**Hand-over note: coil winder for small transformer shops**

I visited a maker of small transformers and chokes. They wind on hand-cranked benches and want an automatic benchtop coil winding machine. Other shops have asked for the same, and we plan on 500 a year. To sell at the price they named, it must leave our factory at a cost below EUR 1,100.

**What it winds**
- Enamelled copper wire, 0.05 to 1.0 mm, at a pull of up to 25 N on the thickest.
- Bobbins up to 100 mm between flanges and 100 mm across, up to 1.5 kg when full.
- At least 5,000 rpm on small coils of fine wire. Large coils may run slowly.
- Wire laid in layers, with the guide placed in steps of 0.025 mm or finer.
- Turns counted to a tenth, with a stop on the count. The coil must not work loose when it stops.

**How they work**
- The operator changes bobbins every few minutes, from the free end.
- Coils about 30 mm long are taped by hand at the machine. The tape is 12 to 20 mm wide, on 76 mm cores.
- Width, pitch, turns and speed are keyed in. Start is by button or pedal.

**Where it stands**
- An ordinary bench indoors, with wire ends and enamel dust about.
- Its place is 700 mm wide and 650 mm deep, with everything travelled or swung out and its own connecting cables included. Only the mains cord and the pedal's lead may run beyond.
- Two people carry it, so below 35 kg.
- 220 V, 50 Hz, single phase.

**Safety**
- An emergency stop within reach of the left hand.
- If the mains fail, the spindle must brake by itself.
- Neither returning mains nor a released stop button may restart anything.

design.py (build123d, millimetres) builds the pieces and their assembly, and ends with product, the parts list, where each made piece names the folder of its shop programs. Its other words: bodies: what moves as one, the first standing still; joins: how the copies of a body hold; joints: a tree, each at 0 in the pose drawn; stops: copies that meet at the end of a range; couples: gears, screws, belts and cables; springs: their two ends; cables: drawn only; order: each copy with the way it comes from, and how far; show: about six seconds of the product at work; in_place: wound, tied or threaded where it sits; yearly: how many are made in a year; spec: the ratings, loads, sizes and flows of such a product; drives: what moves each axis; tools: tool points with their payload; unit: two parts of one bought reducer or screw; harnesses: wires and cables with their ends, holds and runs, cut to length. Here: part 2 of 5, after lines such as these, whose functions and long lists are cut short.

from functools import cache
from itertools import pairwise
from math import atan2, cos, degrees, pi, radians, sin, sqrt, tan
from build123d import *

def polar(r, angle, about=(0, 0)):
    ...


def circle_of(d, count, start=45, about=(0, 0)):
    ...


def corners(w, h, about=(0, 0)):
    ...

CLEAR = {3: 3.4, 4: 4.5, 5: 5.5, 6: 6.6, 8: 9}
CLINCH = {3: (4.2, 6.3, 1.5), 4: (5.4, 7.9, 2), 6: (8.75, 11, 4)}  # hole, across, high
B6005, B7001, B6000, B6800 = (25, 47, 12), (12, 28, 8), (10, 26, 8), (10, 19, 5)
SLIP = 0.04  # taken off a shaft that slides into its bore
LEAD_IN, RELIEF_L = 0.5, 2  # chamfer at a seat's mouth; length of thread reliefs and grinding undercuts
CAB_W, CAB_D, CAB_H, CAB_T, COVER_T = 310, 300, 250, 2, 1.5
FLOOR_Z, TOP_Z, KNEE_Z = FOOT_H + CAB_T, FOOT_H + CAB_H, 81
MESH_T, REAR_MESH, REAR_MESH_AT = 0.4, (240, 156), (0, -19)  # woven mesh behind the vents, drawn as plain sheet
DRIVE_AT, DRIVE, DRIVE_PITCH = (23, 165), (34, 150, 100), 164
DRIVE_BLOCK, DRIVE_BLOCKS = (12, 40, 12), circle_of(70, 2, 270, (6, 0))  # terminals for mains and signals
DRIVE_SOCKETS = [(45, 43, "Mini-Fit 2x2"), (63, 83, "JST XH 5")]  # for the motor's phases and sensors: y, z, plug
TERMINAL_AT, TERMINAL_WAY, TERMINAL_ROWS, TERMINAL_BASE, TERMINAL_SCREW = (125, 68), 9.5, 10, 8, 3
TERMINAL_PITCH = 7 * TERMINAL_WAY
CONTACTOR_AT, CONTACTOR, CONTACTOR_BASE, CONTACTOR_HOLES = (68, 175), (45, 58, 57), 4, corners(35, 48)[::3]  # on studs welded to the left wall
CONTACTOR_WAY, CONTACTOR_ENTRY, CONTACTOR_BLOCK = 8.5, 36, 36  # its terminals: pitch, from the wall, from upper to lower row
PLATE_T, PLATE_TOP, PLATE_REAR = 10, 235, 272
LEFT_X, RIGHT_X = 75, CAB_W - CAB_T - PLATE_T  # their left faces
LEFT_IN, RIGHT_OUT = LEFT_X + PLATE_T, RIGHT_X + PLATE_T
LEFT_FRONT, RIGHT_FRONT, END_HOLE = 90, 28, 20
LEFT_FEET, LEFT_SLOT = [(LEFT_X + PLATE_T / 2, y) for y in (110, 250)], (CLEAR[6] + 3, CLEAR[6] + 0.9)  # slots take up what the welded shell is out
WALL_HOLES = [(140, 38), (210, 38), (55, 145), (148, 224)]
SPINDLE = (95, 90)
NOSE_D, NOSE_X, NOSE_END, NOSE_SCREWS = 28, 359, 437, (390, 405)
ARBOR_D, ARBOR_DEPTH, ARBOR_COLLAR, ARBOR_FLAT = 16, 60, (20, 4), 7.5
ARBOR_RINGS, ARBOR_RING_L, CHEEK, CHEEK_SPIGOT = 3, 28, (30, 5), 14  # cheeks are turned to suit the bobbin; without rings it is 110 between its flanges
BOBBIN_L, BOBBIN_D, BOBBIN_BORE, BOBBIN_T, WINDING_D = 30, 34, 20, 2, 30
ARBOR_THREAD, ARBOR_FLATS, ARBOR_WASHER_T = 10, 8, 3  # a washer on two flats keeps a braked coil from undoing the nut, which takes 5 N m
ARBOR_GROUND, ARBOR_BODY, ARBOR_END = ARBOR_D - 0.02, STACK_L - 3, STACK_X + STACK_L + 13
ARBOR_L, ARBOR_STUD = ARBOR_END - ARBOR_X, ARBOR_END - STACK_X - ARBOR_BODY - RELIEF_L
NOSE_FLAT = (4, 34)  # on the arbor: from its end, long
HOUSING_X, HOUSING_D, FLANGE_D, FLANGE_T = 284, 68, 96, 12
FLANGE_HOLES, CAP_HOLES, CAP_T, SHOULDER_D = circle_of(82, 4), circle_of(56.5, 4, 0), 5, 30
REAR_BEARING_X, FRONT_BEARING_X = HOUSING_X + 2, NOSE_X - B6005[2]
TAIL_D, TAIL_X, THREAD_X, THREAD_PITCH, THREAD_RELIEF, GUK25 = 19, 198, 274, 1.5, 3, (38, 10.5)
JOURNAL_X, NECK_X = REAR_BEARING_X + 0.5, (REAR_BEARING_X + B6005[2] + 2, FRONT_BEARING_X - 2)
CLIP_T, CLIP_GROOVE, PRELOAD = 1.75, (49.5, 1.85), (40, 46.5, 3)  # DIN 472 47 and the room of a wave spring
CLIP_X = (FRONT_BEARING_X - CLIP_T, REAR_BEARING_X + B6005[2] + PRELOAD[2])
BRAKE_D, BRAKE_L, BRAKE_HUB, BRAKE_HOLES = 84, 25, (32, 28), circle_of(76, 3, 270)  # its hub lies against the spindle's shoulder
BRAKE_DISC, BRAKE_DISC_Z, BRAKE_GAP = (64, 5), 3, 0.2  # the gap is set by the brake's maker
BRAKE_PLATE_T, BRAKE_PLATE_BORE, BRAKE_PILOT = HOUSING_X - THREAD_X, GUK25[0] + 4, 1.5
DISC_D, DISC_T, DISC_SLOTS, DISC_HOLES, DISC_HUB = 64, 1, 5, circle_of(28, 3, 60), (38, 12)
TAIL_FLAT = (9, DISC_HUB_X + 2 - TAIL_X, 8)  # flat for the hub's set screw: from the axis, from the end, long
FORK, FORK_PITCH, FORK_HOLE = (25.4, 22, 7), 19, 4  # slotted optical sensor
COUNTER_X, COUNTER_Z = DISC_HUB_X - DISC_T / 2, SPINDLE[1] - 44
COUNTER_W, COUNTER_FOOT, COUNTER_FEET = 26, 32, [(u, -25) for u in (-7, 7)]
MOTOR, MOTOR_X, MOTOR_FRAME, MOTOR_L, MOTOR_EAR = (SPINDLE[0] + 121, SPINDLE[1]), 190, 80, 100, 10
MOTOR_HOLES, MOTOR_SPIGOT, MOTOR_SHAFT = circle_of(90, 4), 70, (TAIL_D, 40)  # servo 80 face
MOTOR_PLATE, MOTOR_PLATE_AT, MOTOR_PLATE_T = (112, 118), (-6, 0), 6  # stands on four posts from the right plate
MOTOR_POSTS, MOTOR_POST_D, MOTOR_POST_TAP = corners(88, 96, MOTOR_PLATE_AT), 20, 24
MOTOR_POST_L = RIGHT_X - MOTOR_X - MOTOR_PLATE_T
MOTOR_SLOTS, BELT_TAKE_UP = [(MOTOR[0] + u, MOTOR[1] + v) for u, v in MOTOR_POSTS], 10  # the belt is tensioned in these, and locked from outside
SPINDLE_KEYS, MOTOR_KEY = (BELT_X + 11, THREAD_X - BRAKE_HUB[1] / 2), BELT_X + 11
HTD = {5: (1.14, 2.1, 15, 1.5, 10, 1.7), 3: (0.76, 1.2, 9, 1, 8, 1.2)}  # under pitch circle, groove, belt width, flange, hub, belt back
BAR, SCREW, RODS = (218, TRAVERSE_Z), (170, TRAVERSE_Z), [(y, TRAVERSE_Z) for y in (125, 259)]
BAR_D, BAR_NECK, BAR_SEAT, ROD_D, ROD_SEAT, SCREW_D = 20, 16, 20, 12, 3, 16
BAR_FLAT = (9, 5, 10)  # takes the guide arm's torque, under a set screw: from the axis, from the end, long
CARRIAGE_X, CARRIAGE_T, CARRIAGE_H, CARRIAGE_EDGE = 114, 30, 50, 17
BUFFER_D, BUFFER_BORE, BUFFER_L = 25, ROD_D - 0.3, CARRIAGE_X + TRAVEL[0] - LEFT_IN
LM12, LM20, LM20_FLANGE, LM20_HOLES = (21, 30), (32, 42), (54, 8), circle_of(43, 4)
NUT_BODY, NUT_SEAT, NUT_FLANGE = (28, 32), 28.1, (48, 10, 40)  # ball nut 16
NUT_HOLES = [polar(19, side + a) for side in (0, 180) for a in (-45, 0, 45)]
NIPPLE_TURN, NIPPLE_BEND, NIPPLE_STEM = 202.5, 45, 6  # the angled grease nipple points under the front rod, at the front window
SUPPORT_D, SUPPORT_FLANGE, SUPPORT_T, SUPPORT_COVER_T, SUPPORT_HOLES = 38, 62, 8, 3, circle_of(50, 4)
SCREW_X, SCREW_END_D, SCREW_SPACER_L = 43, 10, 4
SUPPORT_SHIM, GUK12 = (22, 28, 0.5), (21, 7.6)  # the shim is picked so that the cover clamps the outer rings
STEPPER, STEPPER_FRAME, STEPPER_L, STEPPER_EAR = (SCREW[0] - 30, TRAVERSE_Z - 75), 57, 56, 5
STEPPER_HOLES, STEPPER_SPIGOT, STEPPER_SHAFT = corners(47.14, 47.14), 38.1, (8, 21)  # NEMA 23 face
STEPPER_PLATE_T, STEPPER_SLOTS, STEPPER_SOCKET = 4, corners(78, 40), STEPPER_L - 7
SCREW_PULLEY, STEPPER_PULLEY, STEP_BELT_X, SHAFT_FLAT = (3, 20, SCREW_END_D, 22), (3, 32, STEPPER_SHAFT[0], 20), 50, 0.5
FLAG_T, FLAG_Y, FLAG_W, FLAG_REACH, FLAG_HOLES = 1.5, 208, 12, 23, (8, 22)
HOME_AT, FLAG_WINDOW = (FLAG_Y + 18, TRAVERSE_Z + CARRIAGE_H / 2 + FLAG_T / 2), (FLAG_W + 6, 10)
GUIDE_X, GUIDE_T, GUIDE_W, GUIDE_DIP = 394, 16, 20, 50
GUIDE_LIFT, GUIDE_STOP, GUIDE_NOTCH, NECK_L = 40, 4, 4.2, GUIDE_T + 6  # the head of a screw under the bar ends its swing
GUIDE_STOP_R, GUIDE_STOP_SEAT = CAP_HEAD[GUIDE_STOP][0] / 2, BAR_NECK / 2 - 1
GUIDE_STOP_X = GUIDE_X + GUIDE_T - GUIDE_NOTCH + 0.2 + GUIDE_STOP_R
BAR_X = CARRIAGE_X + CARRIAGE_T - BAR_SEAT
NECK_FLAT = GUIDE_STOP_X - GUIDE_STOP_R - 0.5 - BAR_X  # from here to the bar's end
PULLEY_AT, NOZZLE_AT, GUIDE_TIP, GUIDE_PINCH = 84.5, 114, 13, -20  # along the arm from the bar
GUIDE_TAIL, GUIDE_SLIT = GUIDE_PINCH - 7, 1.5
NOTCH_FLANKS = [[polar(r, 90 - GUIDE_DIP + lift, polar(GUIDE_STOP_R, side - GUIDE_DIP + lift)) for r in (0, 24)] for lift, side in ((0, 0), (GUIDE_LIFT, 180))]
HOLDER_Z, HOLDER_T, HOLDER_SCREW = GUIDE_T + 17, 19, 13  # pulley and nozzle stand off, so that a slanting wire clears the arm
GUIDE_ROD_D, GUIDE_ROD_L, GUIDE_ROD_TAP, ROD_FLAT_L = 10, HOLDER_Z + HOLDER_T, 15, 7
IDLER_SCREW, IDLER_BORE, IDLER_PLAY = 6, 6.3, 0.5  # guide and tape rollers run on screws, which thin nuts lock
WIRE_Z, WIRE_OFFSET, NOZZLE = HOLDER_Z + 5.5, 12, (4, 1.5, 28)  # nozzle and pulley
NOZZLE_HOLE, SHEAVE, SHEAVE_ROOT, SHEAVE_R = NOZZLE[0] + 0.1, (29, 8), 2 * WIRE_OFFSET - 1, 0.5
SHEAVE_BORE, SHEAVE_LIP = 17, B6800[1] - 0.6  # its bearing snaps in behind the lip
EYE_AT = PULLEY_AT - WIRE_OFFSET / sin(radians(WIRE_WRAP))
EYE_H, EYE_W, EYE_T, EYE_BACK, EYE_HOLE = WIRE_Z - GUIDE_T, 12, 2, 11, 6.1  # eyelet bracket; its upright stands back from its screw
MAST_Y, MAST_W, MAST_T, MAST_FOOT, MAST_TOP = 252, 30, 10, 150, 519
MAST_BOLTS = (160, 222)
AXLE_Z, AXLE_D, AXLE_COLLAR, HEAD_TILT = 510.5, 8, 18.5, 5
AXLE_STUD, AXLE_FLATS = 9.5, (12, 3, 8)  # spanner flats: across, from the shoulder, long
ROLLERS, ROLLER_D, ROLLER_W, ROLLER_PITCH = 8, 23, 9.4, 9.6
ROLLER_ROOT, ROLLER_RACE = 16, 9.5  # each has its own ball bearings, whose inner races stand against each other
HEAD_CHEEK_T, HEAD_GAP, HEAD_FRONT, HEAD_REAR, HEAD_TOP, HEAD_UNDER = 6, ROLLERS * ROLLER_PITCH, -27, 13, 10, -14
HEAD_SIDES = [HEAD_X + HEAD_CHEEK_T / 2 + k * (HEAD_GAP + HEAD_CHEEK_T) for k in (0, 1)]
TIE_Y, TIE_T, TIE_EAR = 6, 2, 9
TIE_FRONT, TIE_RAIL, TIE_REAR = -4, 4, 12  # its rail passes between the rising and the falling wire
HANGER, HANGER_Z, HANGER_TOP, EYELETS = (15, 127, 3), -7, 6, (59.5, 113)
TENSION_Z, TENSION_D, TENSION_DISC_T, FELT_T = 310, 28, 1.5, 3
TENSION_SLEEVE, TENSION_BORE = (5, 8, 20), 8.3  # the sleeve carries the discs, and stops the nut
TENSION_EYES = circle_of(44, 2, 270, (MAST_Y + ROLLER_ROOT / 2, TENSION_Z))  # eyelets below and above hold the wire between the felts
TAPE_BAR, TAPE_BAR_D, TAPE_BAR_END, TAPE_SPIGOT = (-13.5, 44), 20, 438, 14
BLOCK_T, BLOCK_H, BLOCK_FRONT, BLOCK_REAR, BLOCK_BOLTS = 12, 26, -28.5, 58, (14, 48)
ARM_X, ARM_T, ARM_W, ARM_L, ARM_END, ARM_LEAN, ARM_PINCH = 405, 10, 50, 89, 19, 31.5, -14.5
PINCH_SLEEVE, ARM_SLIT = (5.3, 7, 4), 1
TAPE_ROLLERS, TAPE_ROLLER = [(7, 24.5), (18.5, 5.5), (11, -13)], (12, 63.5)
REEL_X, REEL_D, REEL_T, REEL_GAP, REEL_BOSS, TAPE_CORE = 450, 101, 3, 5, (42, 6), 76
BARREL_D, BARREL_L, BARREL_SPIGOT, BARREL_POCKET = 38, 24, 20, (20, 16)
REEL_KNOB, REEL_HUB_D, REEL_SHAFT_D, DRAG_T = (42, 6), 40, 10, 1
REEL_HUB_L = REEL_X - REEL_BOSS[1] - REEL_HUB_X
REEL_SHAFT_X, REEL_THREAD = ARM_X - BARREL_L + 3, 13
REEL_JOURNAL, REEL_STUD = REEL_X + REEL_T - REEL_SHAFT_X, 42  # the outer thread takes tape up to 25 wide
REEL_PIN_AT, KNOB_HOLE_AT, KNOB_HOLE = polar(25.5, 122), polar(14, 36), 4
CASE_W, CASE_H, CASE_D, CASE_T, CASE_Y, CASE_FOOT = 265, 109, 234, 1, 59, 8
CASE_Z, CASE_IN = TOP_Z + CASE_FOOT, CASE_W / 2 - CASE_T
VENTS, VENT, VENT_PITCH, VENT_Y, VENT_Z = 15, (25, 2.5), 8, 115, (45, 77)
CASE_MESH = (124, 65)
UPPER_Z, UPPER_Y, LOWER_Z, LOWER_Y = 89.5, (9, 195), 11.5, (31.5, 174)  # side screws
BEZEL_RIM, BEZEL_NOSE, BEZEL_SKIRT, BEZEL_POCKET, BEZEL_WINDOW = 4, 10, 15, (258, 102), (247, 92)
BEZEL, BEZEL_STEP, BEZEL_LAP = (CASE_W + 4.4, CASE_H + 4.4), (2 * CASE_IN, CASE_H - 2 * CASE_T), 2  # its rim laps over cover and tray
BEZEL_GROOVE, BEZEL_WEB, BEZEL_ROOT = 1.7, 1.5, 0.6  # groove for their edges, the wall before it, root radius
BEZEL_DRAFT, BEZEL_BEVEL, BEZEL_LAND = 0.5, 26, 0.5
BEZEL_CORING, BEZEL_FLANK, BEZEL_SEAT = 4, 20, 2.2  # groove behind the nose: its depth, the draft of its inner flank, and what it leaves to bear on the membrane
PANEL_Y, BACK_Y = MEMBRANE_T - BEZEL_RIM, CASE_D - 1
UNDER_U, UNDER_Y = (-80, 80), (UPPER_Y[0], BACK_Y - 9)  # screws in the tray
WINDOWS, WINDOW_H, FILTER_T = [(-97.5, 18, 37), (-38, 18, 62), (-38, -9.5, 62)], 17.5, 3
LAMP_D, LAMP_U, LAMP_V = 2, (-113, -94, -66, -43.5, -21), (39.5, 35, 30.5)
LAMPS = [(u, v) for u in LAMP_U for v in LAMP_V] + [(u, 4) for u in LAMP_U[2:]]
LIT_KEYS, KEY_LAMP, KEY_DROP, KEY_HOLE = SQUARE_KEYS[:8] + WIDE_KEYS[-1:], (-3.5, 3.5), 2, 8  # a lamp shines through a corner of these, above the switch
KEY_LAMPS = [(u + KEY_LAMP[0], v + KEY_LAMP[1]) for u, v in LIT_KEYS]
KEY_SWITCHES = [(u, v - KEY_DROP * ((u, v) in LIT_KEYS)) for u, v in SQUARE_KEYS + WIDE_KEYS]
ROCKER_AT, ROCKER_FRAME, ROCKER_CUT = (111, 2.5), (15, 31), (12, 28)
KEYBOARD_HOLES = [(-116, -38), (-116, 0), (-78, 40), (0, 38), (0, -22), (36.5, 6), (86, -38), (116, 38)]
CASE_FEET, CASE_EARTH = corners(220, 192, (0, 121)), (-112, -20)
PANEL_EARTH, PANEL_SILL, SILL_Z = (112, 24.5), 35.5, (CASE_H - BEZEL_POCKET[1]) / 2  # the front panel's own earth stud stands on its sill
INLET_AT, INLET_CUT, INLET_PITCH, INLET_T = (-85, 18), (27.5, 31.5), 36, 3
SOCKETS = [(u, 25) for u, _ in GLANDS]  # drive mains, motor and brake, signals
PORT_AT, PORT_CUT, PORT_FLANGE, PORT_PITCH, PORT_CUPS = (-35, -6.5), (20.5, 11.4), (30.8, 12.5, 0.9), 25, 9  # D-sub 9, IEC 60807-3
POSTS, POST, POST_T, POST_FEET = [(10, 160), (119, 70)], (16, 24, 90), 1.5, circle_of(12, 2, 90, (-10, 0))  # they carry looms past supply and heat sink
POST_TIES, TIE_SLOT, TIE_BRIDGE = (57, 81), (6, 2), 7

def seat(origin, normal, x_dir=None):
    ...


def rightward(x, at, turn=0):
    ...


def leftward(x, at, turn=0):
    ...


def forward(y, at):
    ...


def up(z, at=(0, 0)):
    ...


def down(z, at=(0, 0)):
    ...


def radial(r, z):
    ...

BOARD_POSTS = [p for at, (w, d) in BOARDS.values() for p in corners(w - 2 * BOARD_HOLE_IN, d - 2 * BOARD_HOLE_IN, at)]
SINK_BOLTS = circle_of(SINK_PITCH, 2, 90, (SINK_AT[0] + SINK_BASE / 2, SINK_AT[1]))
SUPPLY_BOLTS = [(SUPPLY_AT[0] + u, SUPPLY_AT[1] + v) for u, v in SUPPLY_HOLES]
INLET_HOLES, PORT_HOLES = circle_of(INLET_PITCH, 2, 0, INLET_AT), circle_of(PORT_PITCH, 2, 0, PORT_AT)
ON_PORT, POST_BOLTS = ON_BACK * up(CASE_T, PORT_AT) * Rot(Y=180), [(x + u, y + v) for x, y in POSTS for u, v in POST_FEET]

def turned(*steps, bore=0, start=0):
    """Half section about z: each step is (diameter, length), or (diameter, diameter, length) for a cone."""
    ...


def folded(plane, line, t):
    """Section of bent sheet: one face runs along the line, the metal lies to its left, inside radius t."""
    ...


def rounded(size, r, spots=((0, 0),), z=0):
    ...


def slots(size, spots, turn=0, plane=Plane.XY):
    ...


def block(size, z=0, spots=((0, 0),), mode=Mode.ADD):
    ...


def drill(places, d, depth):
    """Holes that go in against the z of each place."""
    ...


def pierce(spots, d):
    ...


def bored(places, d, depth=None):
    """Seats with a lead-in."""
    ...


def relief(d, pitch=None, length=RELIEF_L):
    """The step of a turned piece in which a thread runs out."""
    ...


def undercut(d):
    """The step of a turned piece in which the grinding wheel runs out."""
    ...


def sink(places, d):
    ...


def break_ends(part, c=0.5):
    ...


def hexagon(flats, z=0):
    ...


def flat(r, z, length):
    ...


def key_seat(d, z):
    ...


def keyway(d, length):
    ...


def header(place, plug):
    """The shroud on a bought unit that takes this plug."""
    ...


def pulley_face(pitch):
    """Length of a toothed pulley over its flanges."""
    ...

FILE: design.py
def make_fan_rotor():
    with BuildPart() as rotor:
        revolve(turned((32, 19), start=4))
        with PolarLocations(26, 7), Locations(Location((0, 0, 13.5), (40, 0, 0))):
            Box(22, 14, 1)
        drill([down(4)], 8.1, 14.1)
    return rotor.part


@cache
def make_gland():
    with BuildPart() as gland:
        revolve(turned((16, 8), (15.2, 5.5), (21.2, 13.5), (21.2, 15.2, 6), start=-8))
        extrude(hexagon(19), 3.5)
        pierce([(0, 0)], 8)
    return gland.part


def make_spindle_drive():
    w, length, high = DRIVE
    with BuildPart() as drive:
        block(DRIVE)
        block((w - 10, DRIVE_PITCH + 12, 2))
        pierce(circle_of(DRIVE_PITCH, 2, 90), CLEAR[4])
        for z in range(10, high - 5, 10):  # cooling ribs
            block((8, length, 6), z, [(4 - w / 2, 0)], Mode.SUBTRACT)
        block(DRIVE_BLOCK, high, DRIVE_BLOCKS)
        for y, z, plug in DRIVE_SOCKETS:
            header(rightward(w / 2, (y, z)), plug)
    return drive.part


def make_terminal_strip():
    with BuildPart() as strip:
        block((TERMINAL_PITCH + 10, 22, TERMINAL_BASE))
        block((1, 22, 8), TERMINAL_BASE, [(TERMINAL_WAY * k, 0) for k in range(-3, 4)])
        with Locations(up(TERMINAL_BASE)), GridLocations(TERMINAL_WAY, TERMINAL_ROWS, 6, 2):
            Cylinder(3.2, 2 * TERMINAL_SCREW)
        pierce(circle_of(TERMINAL_PITCH, 2, 0), CLEAR[4])
    return strip.part


def make_contactor():
    w, h, deep = CONTACTOR
    with BuildPart() as contactor:
        extrude(rounded((w, h), 2), CONTACTOR_BASE)
        block((w, CONTACTOR_BLOCK, deep - 12))
        block((w, CONTACTOR_BLOCK - 20, deep))
        pierce(CONTACTOR_HOLES, CLEAR[4])
        with Locations(up(deep - 12)), GridLocations(CONTACTOR_WAY, CONTACTOR_BLOCK - 10, 5, 2):  # wells of the terminal screws
            Hole(3, 3)
    return contactor.part


# ---- Mechanism plates
def make_right_plate():
    with BuildPart() as plate:
        with BuildSketch() as outline:
            Polygon((RIGHT_FRONT, FLOOR_Z), (PLATE_REAR, FLOOR_Z), (PLATE_REAR, PLATE_TOP), (100, PLATE_TOP), (RIGHT_FRONT, 145), align=None)
            fillet(outline.vertices(), 5)
        extrude(amount=PLATE_T)
        bored([up(PLATE_T, SPINDLE)], HOUSING_D)
        bored([down(0, BAR)], LM20[0])  # bush seat LM20
        pierce([SCREW], END_HOLE)
        bored([down(0, SCREW)], B6000[1], B6000[2] + 0.5)  # housing seat 6000, floating
        pierce([(SPINDLE[0] + u, SPINDLE[1] + v) for u, v in FLANGE_HOLES], 6)
        pierce([*WALL_HOLES, *[(MAST_Y, z) for z in MAST_BOLTS], (BLOCK_BOLTS[1], TAPE_BAR[1])], 6)
        pierce([(BAR[0] + u, BAR[1] + v) for u, v in LM20_HOLES], 5)
        extrude(slots((PLATE_T + BELT_TAKE_UP, PLATE_T), MOTOR_SLOTS), PLATE_T, mode=Mode.SUBTRACT)
        drill([down(0, p) for p in RODS], ROD_D, ROD_SEAT)
        sink([up(PLATE_T, p) for p in RODS], 6)
    return plate.part


def make_left_plate():
    with BuildPart() as plate:
        extrude(rounded((PLATE_REAR - LEFT_FRONT, PLATE_TOP - FLOOR_Z), 5, [((PLATE_REAR + LEFT_FRONT) / 2, (PLATE_TOP + FLOOR_Z) / 2)]), PLATE_T)
        extrude(rounded((STEPPER_FRAME + 5, STEPPER_FRAME + 11), 5, [STEPPER]), PLATE_T, mode=Mode.SUBTRACT)
        extrude(rounded((18, 20), 3, [(STEPPER[0] - STEPPER_FRAME / 2, STEPPER[1])]), PLATE_T, mode=Mode.SUBTRACT)  # way for the stepper's socket
        extrude(rounded((55, 90), 10, [(225, 100)]), PLATE_T, mode=Mode.SUBTRACT)  # air and cables
        extrude(rounded(FLAG_WINDOW, 3, [(FLAG_Y, HOME_AT[1])]), PLATE_T, mode=Mode.SUBTRACT)  # way for the flag when the buffers give
        pierce([(STEPPER[0] + u, STEPPER[1] + v) for u, v in STEPPER_SLOTS], 4)
        bored([up(PLATE_T, SCREW)], SUPPORT_D)
        pierce([(SCREW[0] + u, SCREW[1] + v) for u, v in SUPPORT_HOLES], CLEAR[4])
        pierce(circle_of(FORK_PITCH, 2, 90, HOME_AT), 3)
        pierce([BAR], 16)  # way for the bar's screw and its key
        drill([up(PLATE_T, p) for p in RODS], ROD_D, ROD_SEAT)
        sink([down(0, p) for p in RODS], 6)
        drill([forward(FLOOR_Z, (y, PLATE_T / 2)) for _, y in LEFT_FEET], 6, 14)
    return plate.part


# ---- Spindle
def make_spindle():
    d, neck = B6005[0], B6005[0] - 0.5
    with BuildPart() as spindle:
        revolve(turned((TAIL_D, THREAD_X - TAIL_X - RELIEF_L), undercut(TAIL_D),
                       (d - 2, d, 1), (d, JOURNAL_X - THREAD_X - 1 - THREAD_RELIEF), relief(d, THREAD_PITCH, THREAD_RELIEF),  # M25 x 1.5
                       (d, NECK_X[0] - JOURNAL_X), (d, neck, 1), (neck, NECK_X[1] - NECK_X[0] - 2), (neck, d, 1), (d, NOSE_X - NECK_X[1] - RELIEF_L), undercut(d),  # shaft seats 6005
                       (SHOULDER_D, CAP_T), (NOSE_D, NOSE_END - NOSE_X - CAP_T)))
        drill([up(NOSE_END - TAIL_X)], ARBOR_D, ARBOR_DEPTH + 1)
        break_ends(spindle)
        flat(*TAIL_FLAT)
        drill([radial(NOSE_D / 2, x - TAIL_X) for x in NOSE_SCREWS], 6, NOSE_D / 2)
        for x in SPINDLE_KEYS:
            key_seat(TAIL_D, x - TAIL_X)
    return spindle.part


def make_spindle_housing():
    length = NOSE_X - HOUSING_X
    with BuildPart() as housing:
        revolve(turned((HOUSING_D - SLIP, RIGHT_OUT - HOUSING_X), (FLANGE_D, FLANGE_T), (HOUSING_D, NOSE_X - RIGHT_OUT - FLANGE_T), bore=B6005[1]))  # housing seat 6005
        for x in (CLIP_X[0], CLIP_X[1] + CLIP_T - CLIP_GROOVE[1]):  # the front bearing is fixed; the rear one floats on its spring
            revolve(turned(CLIP_GROOVE, start=x - HOUSING_X), mode=Mode.SUBTRACT)
        break_ends(housing)
        pierce(FLANGE_HOLES, CLEAR[6])
        drill([place for p in CAP_HOLES for place in (up(length, p), down(0, p))], 4, 13)
    return housing.part


def make_bearing_cap():
    with BuildPart() as cap:
        revolve(turned((HOUSING_D, CAP_T - 0.5), (HOUSING_D, HOUSING_D - 1, 0.5), bore=SHOULDER_D + 0.6))
        drill([down(0)], 41, 1)
        sink([up(CAP_T, p) for p in CAP_HOLES], 4)
    return cap.part


def make_bearing_spacer():
    with BuildPart() as spacer:
        revolve(turned((SHOULDER_D, FRONT_BEARING_X - REAR_BEARING_X - B6005[2]), bore=B6005[0] + 0.1))
        break_ends(spacer, 0.3)
    return spacer.part


@cache
def make_circlip():
    r = CLIP_GROOVE[0] / 2
    eyes = [polar(r - 4, angle) for angle in (-25, 25)]
    with BuildPart() as clip:
        with BuildSketch():
            Circle(r)
            with Locations((1, 0)):
                Circle(r - 3.4, mode=Mode.SUBTRACT)
            Polygon((0, 0), polar(2 * r, -20), polar(2 * r, 20), align=None, mode=Mode.SUBTRACT)
            with Locations(*eyes):
                Circle(3)
        extrude(amount=CLIP_T)
        pierce(eyes, 2.5)
    return clip.part


def make_brake_plate():
    with BuildPart() as plate:
        revolve(turned((B6005[1] - SLIP, BRAKE_PILOT), (BRAKE_D, BRAKE_PLATE_T), bore=BRAKE_PLATE_BORE, start=-BRAKE_PILOT))
        break_ends(plate)
        pierce(BRAKE_HOLES, 4)
        sink([up(BRAKE_PLATE_T, p) for p in CAP_HOLES], 4)
    return plate.part


def make_brake_magnet():
    """Magnet, springs, armature and friction plate, as their maker screws them together."""
    with BuildPart() as magnet:
        revolve(turned((BRAKE_D, BRAKE_L), bore=BRAKE_HUB[0] + 3))
        revolve(turned((BRAKE_DISC[0] + 3, BRAKE_DISC[1] + BRAKE_GAP), start=BRAKE_DISC_Z - BRAKE_GAP / 2), mode=Mode.SUBTRACT)
        pierce(BRAKE_HOLES, CLEAR[4])
    return magnet.part


def make_brake_rotor():
    d, length = BRAKE_HUB
    with BuildPart() as rotor:
        revolve(turned((d, BRAKE_DISC_Z), BRAKE_DISC, (d, length - BRAKE_DISC_Z - BRAKE_DISC[1]), bore=TAIL_D))  # the disc floats on splines
        keyway(TAIL_D, length)
    return rotor.part


def make_counter_disc():
    with BuildPart() as disc:
        with BuildSketch():
            Circle(DISC_D / 2)
            with PolarLocations(0, DISC_SLOTS):
                Polygon((0, 0), polar(DISC_D, -90 / DISC_SLOTS), polar(DISC_D, 90 / DISC_SLOTS), align=None, mode=Mode.SUBTRACT)
            Circle(DISC_D / 2 - 7)
            Circle(TAIL_D / 2 + 0.1, mode=Mode.SUBTRACT)
        extrude(amount=DISC_T)
        pierce(DISC_HOLES, CLEAR[3])
    return disc.part


def make_counter_hub():
    d, length = DISC_HUB
    with BuildPart() as hub:
        revolve(turned(DISC_HUB, bore=TAIL_D))
        break_ends(hub)
        pierce(DISC_HOLES, 3)
        drill([radial(d / 2, length / 2)], 4, d / 2)
    return hub.part


@cache
def make_fork():
    """Slotted optical sensor; the origin lies between its two holes, and the slot opens toward +y."""
    w, high, t = FORK
    with BuildPart() as fork:
        block((w, 2 * FORK_HOLE, t))
        block((13, high, t), 0, [(0, high / 2 - FORK_HOLE)])
        block((5, 18, t), 0, [(0, high - FORK_HOLE)], Mode.SUBTRACT)
        pierce(circle_of(FORK_PITCH, 2, 0), CLEAR[3])
    return fork.part


def make_counter_bracket():
    high = COUNTER_Z - FLOOR_Z
    with BuildPart() as bracket:
        extrude(folded(Plane.YZ, [(-COUNTER_FOOT, 0), (CAB_T / 2, 0), (CAB_T / 2, high + 6)], CAB_T), COUNTER_W / 2, both=True)
        pierce(COUNTER_FEET, CLEAR[4])
        drill([forward(-CAB_T / 2, p) for p in circle_of(FORK_PITCH, 2, 0, (0, high))], CLEAR[3], CAB_T)
    return bracket.part


def make_motor_plate():
    with BuildPart() as plate:
        extrude(rounded(MOTOR_PLATE, 11, [MOTOR_PLATE_AT]), MOTOR_PLATE_T)
        pierce([(0, 0)], MOTOR_SPIGOT + 0.1)  # servo 80 input
        pierce(MOTOR_HOLES, 6)
        pierce(MOTOR_POSTS, CLEAR[8])
    return plate.part


@cache
def make_motor_post():
    with BuildPart() as post:
        revolve(turned((MOTOR_POST_D, MOTOR_POST_L)))
        break_ends(post)
        drill([down(0), up(MOTOR_POST_L)], 8, MOTOR_POST_TAP)
    return post.part


def make_motor_case(frame, length, ear, holes, hole, spigot, shaft):
    """Square flange motor; its shaft leaves toward +z from the face at z = 0."""
    with BuildPart() as case:
        extrude(rounded((frame, frame), 4), -length)
        block((0.44 * frame, 0.44 * frame, length - ear), -length, corners(frame + 4, frame + 4), Mode.SUBTRACT)
        revolve(turned(spigot))
        pierce(holes, hole)
        drill([up(spigot[1])], shaft + 0.1, spigot[1] + 20.1)
    return case.part


def make_motor_shaft():
    d, length = MOTOR_SHAFT
    with BuildPart() as shaft:
        revolve(turned((d, length + 20), start=-20))
        break_ends(shaft)
        key_seat(d, MOTOR_KEY - MOTOR_X)
    return shaft.part


def make_arbor():
    with BuildPart() as arbor:
        revolve(turned((ARBOR_GROUND, ARBOR_DEPTH - RELIEF_L), undercut(ARBOR_D), ARBOR_COLLAR, undercut(ARBOR_D),
                       (ARBOR_GROUND, ARBOR_BODY - RELIEF_L - 1), (ARBOR_GROUND, ARBOR_D - 2, 1), relief(ARBOR_THREAD), (ARBOR_THREAD, ARBOR_STUD)))
        break_ends(arbor, 1)
        flat(ARBOR_FLAT, *NOSE_FLAT)
        block((4, 12, ARBOR_STUD + 1), ARBOR_L - ARBOR_STUD - 1, circle_of(ARBOR_FLATS + 4, 2, 0), Mode.SUBTRACT)
    return arbor.part


@cache
def make_arbor_cheek():
    with BuildPart() as cheek:
        revolve(turned(CHEEK, (BOBBIN_BORE - SLIP, CHEEK_SPIGOT), bore=ARBOR_D, start=-CHEEK[1]))
        break_ends(cheek)
    return cheek.part


@cache
def make_arbor_ring():
    with BuildPart() as ring:
        revolve(turned((ARBOR_COLLAR[0], ARBOR_RING_L), bore=ARBOR_D))
        break_ends(ring, 0.3)
    return ring.part


def make_arbor_washer():
    with BuildPart() as washer:
        with BuildSketch():
            Circle(ARBOR_COLLAR[0] / 2)
            with BuildSketch(mode=Mode.SUBTRACT):
                Circle(ARBOR_THREAD / 2 + 0.1)
                Rectangle(ARBOR_FLATS + 0.2, 2 * ARBOR_THREAD, mode=Mode.INTERSECT)
        extrude(amount=ARBOR_WASHER_T)
    return washer.part


def make_bobbin():
    with BuildPart() as bobbin:
        revolve(turned((BOBBIN_D, BOBBIN_T), (BOBBIN_BORE + 2 * BOBBIN_T, BOBBIN_L - 2 * BOBBIN_T), (BOBBIN_D, BOBBIN_T), bore=BOBBIN_BORE))
        block((8, 2, BOBBIN_L), 0, [(BOBBIN_D / 2, 0)], Mode.SUBTRACT)  # lead-out slots
    return bobbin.part


# ---- Traverse
@cache
def make_guide_rod():
    length = RIGHT_X - LEFT_IN + 2 * ROD_SEAT
    with BuildPart() as rod:
        revolve(turned((ROD_D, length)))  # rod LM12
        break_ends(rod)
        drill([down(0), up(length)], 6, 14)
    return rod.part


def make_traverse_bar():
    with BuildPart() as bar:
        revolve(turned((BAR_D, GUIDE_X - BAR_X), (BAR_NECK - SLIP, NECK_L)))  # rod LM20
        break_ends(bar, 1)
        drill([down(0)], 8, 20)
        flat(*BAR_FLAT)
        block((4, 12, NECK_L), NECK_FLAT, [(-GUIDE_STOP_SEAT - 2, 0)], Mode.SUBTRACT)
        drill([leftward(-GUIDE_STOP_SEAT, (0, GUIDE_STOP_X - BAR_X))], GUIDE_STOP, 11)
    return bar.part


def make_carriage():
    rods, bar = [(y - SCREW[0], 0) for y, _ in RODS], (BAR[0] - SCREW[0], 0)
    with BuildPart() as carriage:
        extrude(rounded((rods[1][0] - rods[0][0] + 2 * CARRIAGE_EDGE, CARRIAGE_H), 3, [((rods[0][0] + rods[1][0]) / 2, 0)]), CARRIAGE_T)
        bored([up(CARRIAGE_T, p) for p in rods], LM12[0])  # bush seats LM12
        drill([up(0, p) * Rot(Z=turn) * radial(CARRIAGE_EDGE, CARRIAGE_T / 2) for p, turn in zip(rods, (180, 0))], 4, CARRIAGE_EDGE)
        bored([down(0)], NUT_SEAT)  # nut housing 16
        drill([down(0, p) for p in NUT_HOLES], 5, 14)
        bored([up(CARRIAGE_T, bar)], BAR_D, BAR_SEAT)
        pierce([bar], CLEAR[8])
        drill([seat((bar[0], CARRIAGE_H / 2, CARRIAGE_T - BAR_SEAT / 2), (0, 1, 0))], 6, CARRIAGE_H / 2)
        drill([seat((FLAG_Y - SCREW[0], CARRIAGE_H / 2, z), (0, 1, 0)) for z in FLAG_HOLES], 3, 9)
    return carriage.part


def make_bar_bush():
    with BuildPart() as bush:
        revolve(turned(LM20_FLANGE, (LM20[0], LM20[1] - LM20_FLANGE[1]), bore=BAR_D + SLIP, start=-LM20_FLANGE[1]))
        pierce(LM20_HOLES, CLEAR[5])
    return bush.part


def make_ball_screw():
    end, shoulder = pulley_face(3) + HTD[3][4] - 1, LEFT_X + 2 * B7001[2]
    with BuildPart() as screw:
        revolve(turned((SCREW_END_D, end), (B7001[0], shoulder - SCREW_X - end), (SCREW_D, RIGHT_X - shoulder - 1), (SCREW_D, 14, 1), (B6000[0], B6000[2])))
        break_ends(screw)
        flat(SCREW_END_D / 2 - SHAFT_FLAT, 0, 10)
    return screw.part


def make_ball_nut():
    d, t, flats = NUT_FLANGE
    with BuildPart() as nut:
        revolve(turned((d, t), NUT_BODY, bore=SCREW_D + 0.1, start=-t))
        block((d, 10, t), -t, circle_of(flats + 10, 2, 90), Mode.SUBTRACT)
        pierce(NUT_HOLES, CLEAR[5])
        elbow = Rot(Z=NIPPLE_TURN) * radial(d / 2 + NIPPLE_STEM, -t / 2)  # grease nipple DIN 71412 B
        with Locations(elbow):
            Cylinder(3, NIPPLE_STEM + 1, align=(Align.CENTER, Align.CENTER, Align.MAX))
            Box(7, 7, 7)
        with Locations(elbow * Rot(X=NIPPLE_BEND)):
            Cylinder(3, 10, align=(Align.CENTER, Align.CENTER, Align.MIN))
    return nut.part


def make_screw_housing():
    with BuildPart() as housing:
        revolve(turned((SUPPORT_D - SLIP, PLATE_T - 0.5), (SUPPORT_FLANGE, SUPPORT_T), bore=23, start=0.5))
        drill([down(0)], B7001[1], 2 * B7001[2] + SUPPORT_SHIM[2])  # housing seat 7001
        break_ends(housing, 0.3)
        pierce(SUPPORT_HOLES, 4)
    return housing.part


def make_screw_cover():
    with BuildPart() as cover:
        revolve(turned((SUPPORT_FLANGE, SUPPORT_COVER_T), bore=23))
        pierce(SUPPORT_HOLES, CLEAR[4])
    return cover.part


def make_screw_spacer():
    with BuildPart() as spacer:
        revolve(turned((16, SCREW_SPACER_L), bore=B7001[0] + 0.1))
    return spacer.part


def make_stepper_plate():
    with BuildPart() as plate:
        extrude(rounded((94, 62), 3), STEPPER_PLATE_T)
        pierce([(0, 0)], STEPPER_SPIGOT + 0.2)  # NEMA 23 mount
        pierce(STEPPER_HOLES, 4)
        extrude(slots((CLEAR[4] + 6, CLEAR[4]), STEPPER_SLOTS, 90), STEPPER_PLATE_T, mode=Mode.SUBTRACT)
    return plate.part


def make_stepper():
    with BuildPart() as stepper:
        add(make_motor_case(STEPPER_FRAME, STEPPER_L, STEPPER_EAR, STEPPER_HOLES, 5, (STEPPER_SPIGOT, 1.6), STEPPER_SHAFT[0]))
        header(leftward(-STEPPER_FRAME / 2, (0, -STEPPER_SOCKET)), "JST XH 4")
    return stepper.part


def make_stepper_shaft():
    d, length = STEPPER_SHAFT
    with BuildPart() as shaft:
        revolve(turned((d, length + 20), start=-20))
        break_ends(shaft)
        flat(d / 2 - SHAFT_FLAT, 4, length)
    return shaft.part


def make_home_flag():
    with BuildPart() as flag:
        extrude(rounded((CARRIAGE_T + FLAG_REACH, FLAG_W), 1, [((CARRIAGE_T - FLAG_REACH) / 2, 0)]), FLAG_T)
        pierce([(u, 0) for u in FLAG_HOLES], CLEAR[3])
    return flag.part


@cache
def make_buffer():
    with BuildPart() as buffer:
        revolve(turned((BUFFER_D, BUFFER_L), bore=BUFFER_BORE))
    return buffer.part


# ---- Wire guide
def guide_arm_outline():
    tip = NOZZLE_AT + GUIDE_TIP
    with BuildSketch() as outline:
        with Locations(((GUIDE_TAIL + tip) / 2, 0)):
            Rectangle(tip - GUIDE_TAIL, GUIDE_W)
        Circle(15)
        fillet([v for v in outline.vertices() if abs(v.X) < 15], 6)
    return outline.sketch


def make_guide_arm():
    with BuildPart() as arm:
        extrude(guide_arm_outline(), GUIDE_T)
        pierce([(0, 0)], BAR_NECK)
        block((-GUIDE_TAIL, GUIDE_SLIT, GUIDE_T), 0, [(GUIDE_TAIL / 2, 0)], Mode.SUBTRACT)
        with BuildSketch(Plane.XY.offset(GUIDE_T)):
            Polygon(*NOTCH_FLANKS[0], *NOTCH_FLANKS[1][::-1], align=None)
        extrude(amount=-GUIDE_NOTCH, mode=Mode.SUBTRACT)
        pinch = forward(-GUIDE_W / 2, (GUIDE_PINCH, GUIDE_T / 2))
        drill([pinch], CLEAR[5], GUIDE_W / 2)
        drill([pinch], 5, GUIDE_W)
        pierce([(PULLEY_AT, 0), (NOZZLE_AT, 0)], GUIDE_ROD_D)
        drill([up(GUIDE_T, (EYE_AT, 0))], 4, 12)
        drill([forward(-GUIDE_W / 2, (u, GUIDE_T / 2)) for u in (PULLEY_AT, NOZZLE_AT)], 4, GUIDE_W / 2)
    return arm.part


def make_pulley_rod():
    collar = WIRE_Z + B6800[2] / 2  # behind the pulley's bearing
    with BuildPart() as rod:
        revolve(turned((GUIDE_ROD_D - 0.01, collar), (12.5, GUIDE_ROD_L - collar)))
        break_ends(rod)
        drill([up(GUIDE_ROD_L)], IDLER_SCREW, GUIDE_ROD_TAP)
    return rod.part


def make_pulley_spacer():
    with BuildPart() as spacer:
        revolve(turned((12.5, WIRE_Z - B6800[2] / 2 - GUIDE_T), bore=GUIDE_ROD_D + 0.1))
    return spacer.part


def make_nozzle_rod():
    with BuildPart() as rod:
        revolve(turned((GUIDE_ROD_D - SLIP, GUIDE_ROD_L)))
        break_ends(rod)
        drill([up(GUIDE_ROD_L)], IDLER_SCREW, GUIDE_ROD_TAP)
        for z in (GUIDE_T / 2, HOLDER_Z + HOLDER_SCREW):
            flat(GUIDE_ROD_D / 2 - SHAFT_FLAT, z - ROD_FLAT_L / 2, ROD_FLAT_L)
    return rod.part


@cache
def make_idler(d, length):
    with BuildPart() as roller:
        revolve(turned((d, length)))
        break_ends(roller)
        pierce([(0, 0)], IDLER_BORE)
    return roller.part


def make_guide_pulley():
    w, apex = SHEAVE[1], (SHEAVE_ROOT / 2 - SHEAVE_R, 0)
    with BuildPart() as pulley:
        revolve(turned(SHEAVE, bore=SHEAVE_BORE, start=-w / 2))
        with BuildSketch(Plane.XZ) as groove:
            Polygon(apex, polar(6, -30, apex), polar(6, 30, apex), align=None)
            fillet(groove.vertices().sort_by(Axis.X)[0], SHEAVE_R)
        revolve(mode=Mode.SUBTRACT)
        bored([down(-w / 2)], SHEAVE_LIP, w / 2)
        revolve(turned((B6800[1] - 0.08, B6800[2]), start=-B6800[2] / 2), mode=Mode.SUBTRACT)  # housing seat 6800
    return pulley.part


def make_nozzle_holder():
    with BuildPart() as holder:
        extrude(rounded((GUIDE_TIP + 8, 28), 1, [((GUIDE_TIP - 8) / 2, 14 - GUIDE_W / 2)]), HOLDER_T)
        pierce([(0, 0)], GUIDE_ROD_D)
        drill([forward(-GUIDE_W / 2, (0, HOLDER_SCREW))], 4, GUIDE_W / 2)
        drill([rightward(GUIDE_TIP, (WIRE_OFFSET, WIRE_Z - HOLDER_Z))], NOZZLE_HOLE, NOZZLE[2])
    return holder.part


# ---- Mast
def make_mast():
    with BuildPart() as mast:
        block((MAST_W, MAST_TOP - MAST_FOOT, MAST_T), 0, [(0, (MAST_TOP - MAST_FOOT) / 2)])
        pierce([(0, z - MAST_FOOT) for z in MAST_BOLTS], CLEAR[6])
        pierce([(0, AXLE_Z - MAST_FOOT)], 8)
        pierce([(0, TENSION_Z - MAST_FOOT)], 5)
        pierce([(y - MAST_Y, z - MAST_FOOT) for y, z in TENSION_EYES], 4)
    return mast.part


def make_roller_axle():
    with BuildPart() as axle:
        revolve(turned((8, AXLE_STUD - RELIEF_L), relief(8), (14, AXLE_COLLAR), (AXLE_D - SLIP, HEAD_GAP + 2 * HEAD_CHEEK_T), start=-AXLE_STUD))
        break_ends(axle, 0.7)
        block((4, 12, AXLE_FLATS[2]), AXLE_FLATS[1], circle_of(AXLE_FLATS[0] + 4, 2, 0), Mode.SUBTRACT)
    return axle.part


@cache
def make_head_cheek():
    with BuildPart() as cheek:
        block((HEAD_REAR - HEAD_FRONT, HEAD_TOP - HEAD_UNDER, HEAD_CHEEK_T), -HEAD_CHEEK_T / 2, [((HEAD_REAR + HEAD_FRONT) / 2, (HEAD_TOP + HEAD_UNDER) / 2)])
        pierce([(0, 0)], AXLE_D)
        drill([radial(HEAD_REAR, 0)], 3, HEAD_REAR)
        drill([leftward(HEAD_FRONT, (HANGER_Z, 0))], 4, 10)
        drill([forward(HEAD_UNDER, (TIE_Y, 0))], 4, 10)
    return cheek.part


def make_head_tie():
    span = HEAD_SIDES[1] - HEAD_SIDES[0]
    with BuildPart() as tie:
        with BuildSketch() as outline:
            with Locations((0, TIE_FRONT)):
                Rectangle(span + TIE_EAR, TIE_REAR - TIE_FRONT, align=(Align.CENTER, Align.MIN))
            with Locations((0, TIE_FRONT + TIE_RAIL)):
                Rectangle(span - TIE_EAR, TIE_REAR - TIE_FRONT, align=(Align.CENTER, Align.MIN), mode=Mode.SUBTRACT)
            fillet(outline.vertices(), 2)
        extrude(amount=TIE_T)
        pierce(circle_of(span, 2, 0, (0, TIE_Y)), CLEAR[4])
    return tie.part


@cache
def make_roller():
    root, flank = ROLLER_ROOT, (ROLLER_W - 3.4) / 2
    with BuildPart() as roller:
        revolve(turned((ROLLER_D, 1.2), (ROLLER_D, root, flank), (root, 1), (root, ROLLER_D, flank), (ROLLER_D, 1.2), bore=ROLLER_RACE + 0.1, start=-ROLLER_W / 2))
    return roller.part


@cache
def make_eyelet_strip():
    w, length, t = HANGER
    with BuildPart() as strip:
        extrude(rounded((w, length), 1, [(0, HANGER_TOP - length / 2)]), t)
        pierce([(0, 0)], CLEAR[4])
        pierce([(0, -v) for v in EYELETS], EYE_HOLE)
    return strip.part


@cache
def make_eyelet():
    with BuildPart() as eyelet:
        revolve(turned((6, 4), (8.5, 2), bore=3, start=-4))
        back, *_, front = eyelet.edges().group_by(Axis.Z)
        mouth, rim = front.sort_by(SortBy.RADIUS)
        fillet([*back, rim], 0.7)
        fillet(mouth, 1.8)
    return eyelet.part


@cache
def make_eyelet_bracket():
    with BuildPart() as bracket:
        extrude(folded(Plane.XZ, [(-EYE_BACK, EYE_H + EYE_W / 2), (-EYE_BACK, 0), (EYE_W / 2, 0)], EYE_T), EYE_W / 2, both=True)
        fillet(bracket.edges().filter_by(Axis.X).group_by(Axis.Z)[-1] + bracket.edges().filter_by(Axis.Z).group_by(Axis.X)[-1], 3)
        pierce([(0, 0)], CLEAR[4])
        drill([leftward(-EYE_BACK, (0, EYE_H))], EYE_HOLE, EYE_T)
    return bracket.part


@cache
def make_tension_disc():
    with BuildPart() as disc:
        revolve(turned((TENSION_D, TENSION_DISC_T), bore=TENSION_BORE))
    return disc.part


@cache
def make_tension_felt():
    with BuildPart() as felt:
        revolve(turned((TENSION_D - 2, FELT_T), bore=TENSION_BORE))
    return felt.part


# ---- Tape holder
def make_tape_block():
    front, rear = BLOCK_FRONT - TAPE_BAR[0], BLOCK_REAR - TAPE_BAR[0]
    with BuildPart() as bar:
        block((rear - front, BLOCK_H, BLOCK_T), 0, [((front + rear) / 2, 0)])
        bored([up(BLOCK_T)], TAPE_SPIGOT, BLOCK_T - 1.5)
        pierce([(y - TAPE_BAR[0], 0) for y in BLOCK_BOLTS], CLEAR[6])
        drill([leftward(front, (0, BLOCK_T / 2))], 6, -front)
    return bar.part


def make_tape_bar():
    with BuildPart() as bar:
        revolve(turned((TAPE_SPIGOT - SLIP, BLOCK_T - 2), (TAPE_BAR_D - SLIP, TAPE_BAR_END - CAB_W - BLOCK_T), start=2))
        break_ends(bar, 0.8)
        flat(TAPE_SPIGOT / 2 - 1, 0, BLOCK_T - 2)
    return bar.part


def tape_arm_outline():
    return rounded((ARM_W, ARM_L + 2 * ARM_END), 1, [(0, ARM_L / 2)])


def make_tape_arm():
    with BuildPart() as arm:
        extrude(tape_arm_outline(), ARM_T)
        pierce([(0, 0)], TAPE_BAR_D)
        bored([down(0, (0, ARM_L))], BARREL_SPIGOT)
        pierce(TAPE_ROLLERS, IDLER_SCREW)
        block((ARM_W / 2, ARM_SLIT, ARM_T), 0, [(-ARM_W / 4, 0)], Mode.SUBTRACT)
        pinch = forward(-ARM_END, (ARM_PINCH, ARM_T / 2))
        drill([pinch], CLEAR[5], ARM_END)
        drill([pinch], 5, ARM_END + 13)
        drill([seat((0, ARM_L + ARM_END, ARM_T / 2), (0, 1, 0))], 4, ARM_END)
    return arm.part


def make_reel_barrel():
    with BuildPart() as barrel:
        revolve(turned((BARREL_D, BARREL_L), (BARREL_SPIGOT - SLIP, ARM_T), bore=REEL_SHAFT_D, start=-BARREL_L))
        drill([down(-BARREL_L)], *BARREL_POCKET)  # room for the drag spring
        break_ends(barrel)
    return barrel.part


def make_reel_shaft():
    with BuildPart() as shaft:
        revolve(turned((6, REEL_THREAD), relief(6), (REEL_SHAFT_D - SLIP, REEL_JOURNAL), relief(REEL_SHAFT_D), (REEL_SHAFT_D, REEL_STUD), start=-REEL_THREAD - RELIEF_L))
        break_ends(shaft, 0.7)
    return shaft.part


def make_reel_knob():
    with BuildPart() as knob:
        revolve(turned(REEL_KNOB))
        break_ends(knob, 1)
        pierce([(0, 0)], 6)
        pierce([KNOB_HOLE_AT], KNOB_HOLE)  # for a pin that holds it while its nut is locked
    return knob.part

def make_reel_hub():
    with BuildPart() as hub:
        revolve(turned((REEL_HUB_D, REEL_HUB_L), bore=REEL_SHAFT_D))
        break_ends(hub)
        drill([radial(REEL_HUB_D / 2, REEL_HUB_L / 2)], 5, REEL_HUB_D / 2)
    return hub.part


@cache
def make_drag_washer():
    with BuildPart() as washer:
        revolve(turned((BARREL_POCKET[0] - 1, DRAG_T), bore=REEL_SHAFT_D + 0.3))
    return washer.part


def make_inner_disc():
    with BuildPart() as disc:
        revolve(turned(REEL_BOSS, (REEL_D - 2, REEL_D, 1), (REEL_D, REEL_T - 1), (TAPE_CORE, REEL_GAP), bore=REEL_SHAFT_D, start=-REEL_BOSS[1]))  # seat for a 3 inch tape core
        pierce([REEL_PIN_AT], 4)
    return disc.part


def make_outer_disc():
    with BuildPart() as disc:
        revolve(turned((REEL_D, REEL_T - 0.5), (REEL_D, REEL_D - 1, 0.5), bore=REEL_SHAFT_D + 0.2))
        pierce([REEL_PIN_AT], CLEAR[4])
    return disc.part


# ---- Controller
def side_places(half, spots):
    """Places on both sides of the case that look outward."""
    return [place for p in spots for place in (leftward(-half, p), rightward(half, p))]


UPPER_SCREWS, LOWER_SCREWS = [(y, UPPER_Z) for y in UPPER_Y], [(y, LOWER_Z) for y in LOWER_Y]
UNDER_SCREWS = [(u, y) for y in UNDER_Y for u in UNDER_U]


def make_case_cover():
    half = CASE_W / 2
    vents = [(VENT_Y + (k - (VENTS - 1) / 2) * VENT_PITCH, z) for k in range(VENTS) for z in VENT_Z]
    with BuildPart() as cover:
        extrude(folded(Plane.XZ, [(half, 0), (half, CASE_H), (-half, CASE_H), (-half, 0)], CASE_T), -CASE_D)
        extrude(slots(VENT, vents, 90, Plane.YZ), half, both=True, mode=Mode.SUBTRACT)
        drill(side_places(half, UPPER_SCREWS + LOWER_SCREWS), CLEAR[3], CASE_T)
    return cover.part


@cache
def make_case_mesh():
    with BuildPart() as mesh:
        extrude(rounded(CASE_MESH, 2), MESH_T)
    return mesh.part


def make_case_tray():
    first, last, high = LOWER_Y[0] - 12, LOWER_Y[1] + 9, LOWER_Z + 8
    with BuildPart() as tray:
        block((2 * CASE_IN - 4 * CASE_T, BACK_Y, CASE_T), 0, [(0, BACK_Y / 2)])
        extrude(folded(Plane.XZ.offset(-first), [(-CASE_IN, high), (-CASE_IN, 0), (CASE_IN, 0), (CASE_IN, high)], CASE_T), first - last)
        drill(side_places(CASE_IN, LOWER_SCREWS), CLINCH[3][0], CASE_T)
        pierce(BOARD_POSTS, CLINCH[3][0])
        pierce(UNDER_SCREWS + SINK_BOLTS + POST_BOLTS + SUPPLY_BOLTS, CLEAR[3])
    return tray.part


@cache
def make_loom_post():
    foot, wide, high = POST
    with BuildPart() as post:
        extrude(folded(Plane.XZ, [(-foot, 0), (0, 0), (0, high)], POST_T), wide / 2, both=True)
        fillet(post.edges().filter_by(Axis.X).group_by(Axis.Z)[-1], 3)
        extrude(slots(TIE_SLOT, [p for z in POST_TIES for p in circle_of(TIE_BRIDGE, 2, 90, (0, z))], plane=Plane.YZ), -POST_T, mode=Mode.SUBTRACT)
        pierce(POST_FEET, CLINCH[3][0])
    return post.part


def panel_pan(w, under, top, ear, sill, screw, foot):
    """A panel whose face lies at z = 0, with an ear at each side and a sill below, all folded toward -z."""
    bend = 2 * CASE_T
    block((w - 2 * bend, top - under - bend, CASE_T), -CASE_T, [(0, (top + under + bend) / 2)])
    extrude(folded(Plane.XZ, [(w / 2, -ear), (w / 2, 0), (-w / 2, 0), (-w / 2, -ear)], CASE_T), -under - 2 * bend, both=True)
    extrude(folded(Plane.YZ, [(0, 0), (under, 0), (under, -sill)], CASE_T), w / 2 - 2 * bend, both=True)
    drill(side_places(w / 2, [(UPPER_Z - CASE_H / 2, -screw)]), CLINCH[3][0], CASE_T)
    drill([forward(under, (u, -foot)) for u in UNDER_U], CLINCH[3][0], CASE_T)


def make_front_panel():
    w, h = BEZEL_POCKET
    screw = UPPER_Y[0] - PANEL_Y
    with BuildPart() as panel:
        panel_pan(w, -h / 2, h / 2 - 0.5, screw + 6, PANEL_SILL, screw, screw)
        drill([forward(-h / 2, (PANEL_EARTH[0], PANEL_Y - PANEL_EARTH[1]))], 4, CASE_T)
        with BuildSketch():
            for u, v, wide in WINDOWS:
                with Locations((u, v)):
                    Rectangle(wide + 3.4, WINDOW_H + 3.4)
            with Locations(ROCKER_AT):
                Rectangle(*ROCKER_CUT)
            for spots, d in ((KEY_SWITCHES, KEY_HOLE), (LAMPS + KEY_LAMPS, LAMP_D), (KEYBOARD_HOLES, CLINCH[3][0])):
                with Locations(*spots):
                    Circle(d / 2)
        extrude(amount=-CASE_T, mode=Mode.SUBTRACT)
    return panel.part


def d_shape(w, h, r):
    """Outline of a D-sub shell, with its long side toward +y."""
    with BuildSketch() as outline:
        Trapezoid(w, h, 80, rotation=180)
        fillet(outline.vertices(), r)
    return outline.sketch


def make_rear_panel():
    with BuildPart() as panel:
        panel_pan(2 * CASE_IN, CASE_T - CASE_H / 2, CASE_H / 2 - CASE_T - 0.5, BACK_Y - UPPER_Y[1] + 8, BACK_Y - UNDER_Y[1] + 7, BACK_Y - UPPER_Y[1], BACK_Y - UNDER_Y[1])
        with BuildSketch(Plane(Rot(Y=180))):
            with Locations(INLET_AT):
                RectangleRounded(*INLET_CUT, 2)
            with Locations(PORT_AT):
                add(d_shape(*PORT_CUT, 3))
            for spots, d in ((INLET_HOLES, CLEAR[3]), (PORT_HOLES, 3.1), (SOCKETS[:2], 16.2), (SOCKETS[2:], 20.2), ([CASE_EARTH], 4)):
                with Locations(*spots):
                    Circle(d / 2)
        extrude(amount=CASE_T, mode=Mode.SUBTRACT)
    return panel.part


def bezel_moulding():
    """Frame that is parted at lands behind its rim and in its window; grooves from behind core out rim and nose."""
    def taper(place, size, r, length, angle, mode=Mode.ADD, wider=0):
        with BuildSketch(Plane(place)) as outline:
            RectangleRounded(size[0] + 2 * wider, size[1] + 2 * wider, r + wider)
        extrude(outline.sketch, length, taper=angle, mode=mode)

    def ledge(z):
        return bezel.faces().filter_by(Axis.Z).filter_by_position(Axis.Z, z - 0.01, z + 0.01).sort_by(lambda face: face.outer_wire().length)[-1]

    pocket, bevel, floor = BEZEL_SKIRT + BEZEL_RIM + BEZEL_CORING, BEZEL_NOSE - BEZEL_RIM - BEZEL_LAND, BEZEL_RIM - BEZEL_WEB
    with BuildPart() as bezel:
        extrude(rounded(BEZEL, 2.3, z=-BEZEL_LAP), BEZEL_LAND)
        taper(up(BEZEL_LAND - BEZEL_LAP), BEZEL, 2.3, BEZEL_RIM + BEZEL_LAP - BEZEL_LAND, 1)
        taper(down(floor), BEZEL_STEP, 1 - BEZEL_GROOVE, floor + BEZEL_LAP, -BEZEL_DRAFT, Mode.SUBTRACT, BEZEL_GROOVE)
        taper(up(BEZEL_RIM), BEZEL_STEP, 2.5, BEZEL_NOSE - BEZEL_RIM, 3)
        taper(down(floor), BEZEL_STEP, 2.5, floor + BEZEL_SKIRT, BEZEL_DRAFT)
        taper(up(-BEZEL_SKIRT), BEZEL_POCKET, 1, pocket, BEZEL_DRAFT, Mode.SUBTRACT, (BEZEL_SKIRT + BEZEL_RIM) * tan(radians(BEZEL_DRAFT)))
        taper(down(BEZEL_RIM + BEZEL_CORING), BEZEL_WINDOW, 1, BEZEL_CORING, BEZEL_FLANK, wider=BEZEL_SEAT + BEZEL_CORING * tan(radians(BEZEL_FLANK)))
        taper(down(BEZEL_NOSE), BEZEL_WINDOW, 1, bevel, BEZEL_BEVEL, Mode.SUBTRACT, bevel * tan(radians(BEZEL_BEVEL)))
        extrude(rounded(BEZEL_WINDOW, 1, z=BEZEL_RIM), BEZEL_LAND, mode=Mode.SUBTRACT)
        fillet(ledge(floor).edges() + ledge(BEZEL_RIM).inner_wires()[0].edges() + ledge(BEZEL_RIM + BEZEL_CORING).edges(), BEZEL_ROOT)
        fillet(ledge(BEZEL_NOSE).inner_wires()[0].edges() + ledge(BEZEL_RIM).outer_wire().edges(), 0.8)
        fillet(ledge(BEZEL_NOSE).outer_wire().edges(), 2)
    return bezel.part


def make_bezel():
    with BuildPart() as bezel:
        add(bezel_moulding())
        drill(side_places(CASE_IN, [(UPPER_Z - CASE_H / 2, -UPPER_Y[0])]), CLEAR[3], 4)
        drill([forward(-CASE_H / 2, (u, -UNDER_Y[0])) for u in UNDER_U], CLEAR[3], 5)
    return bezel.part
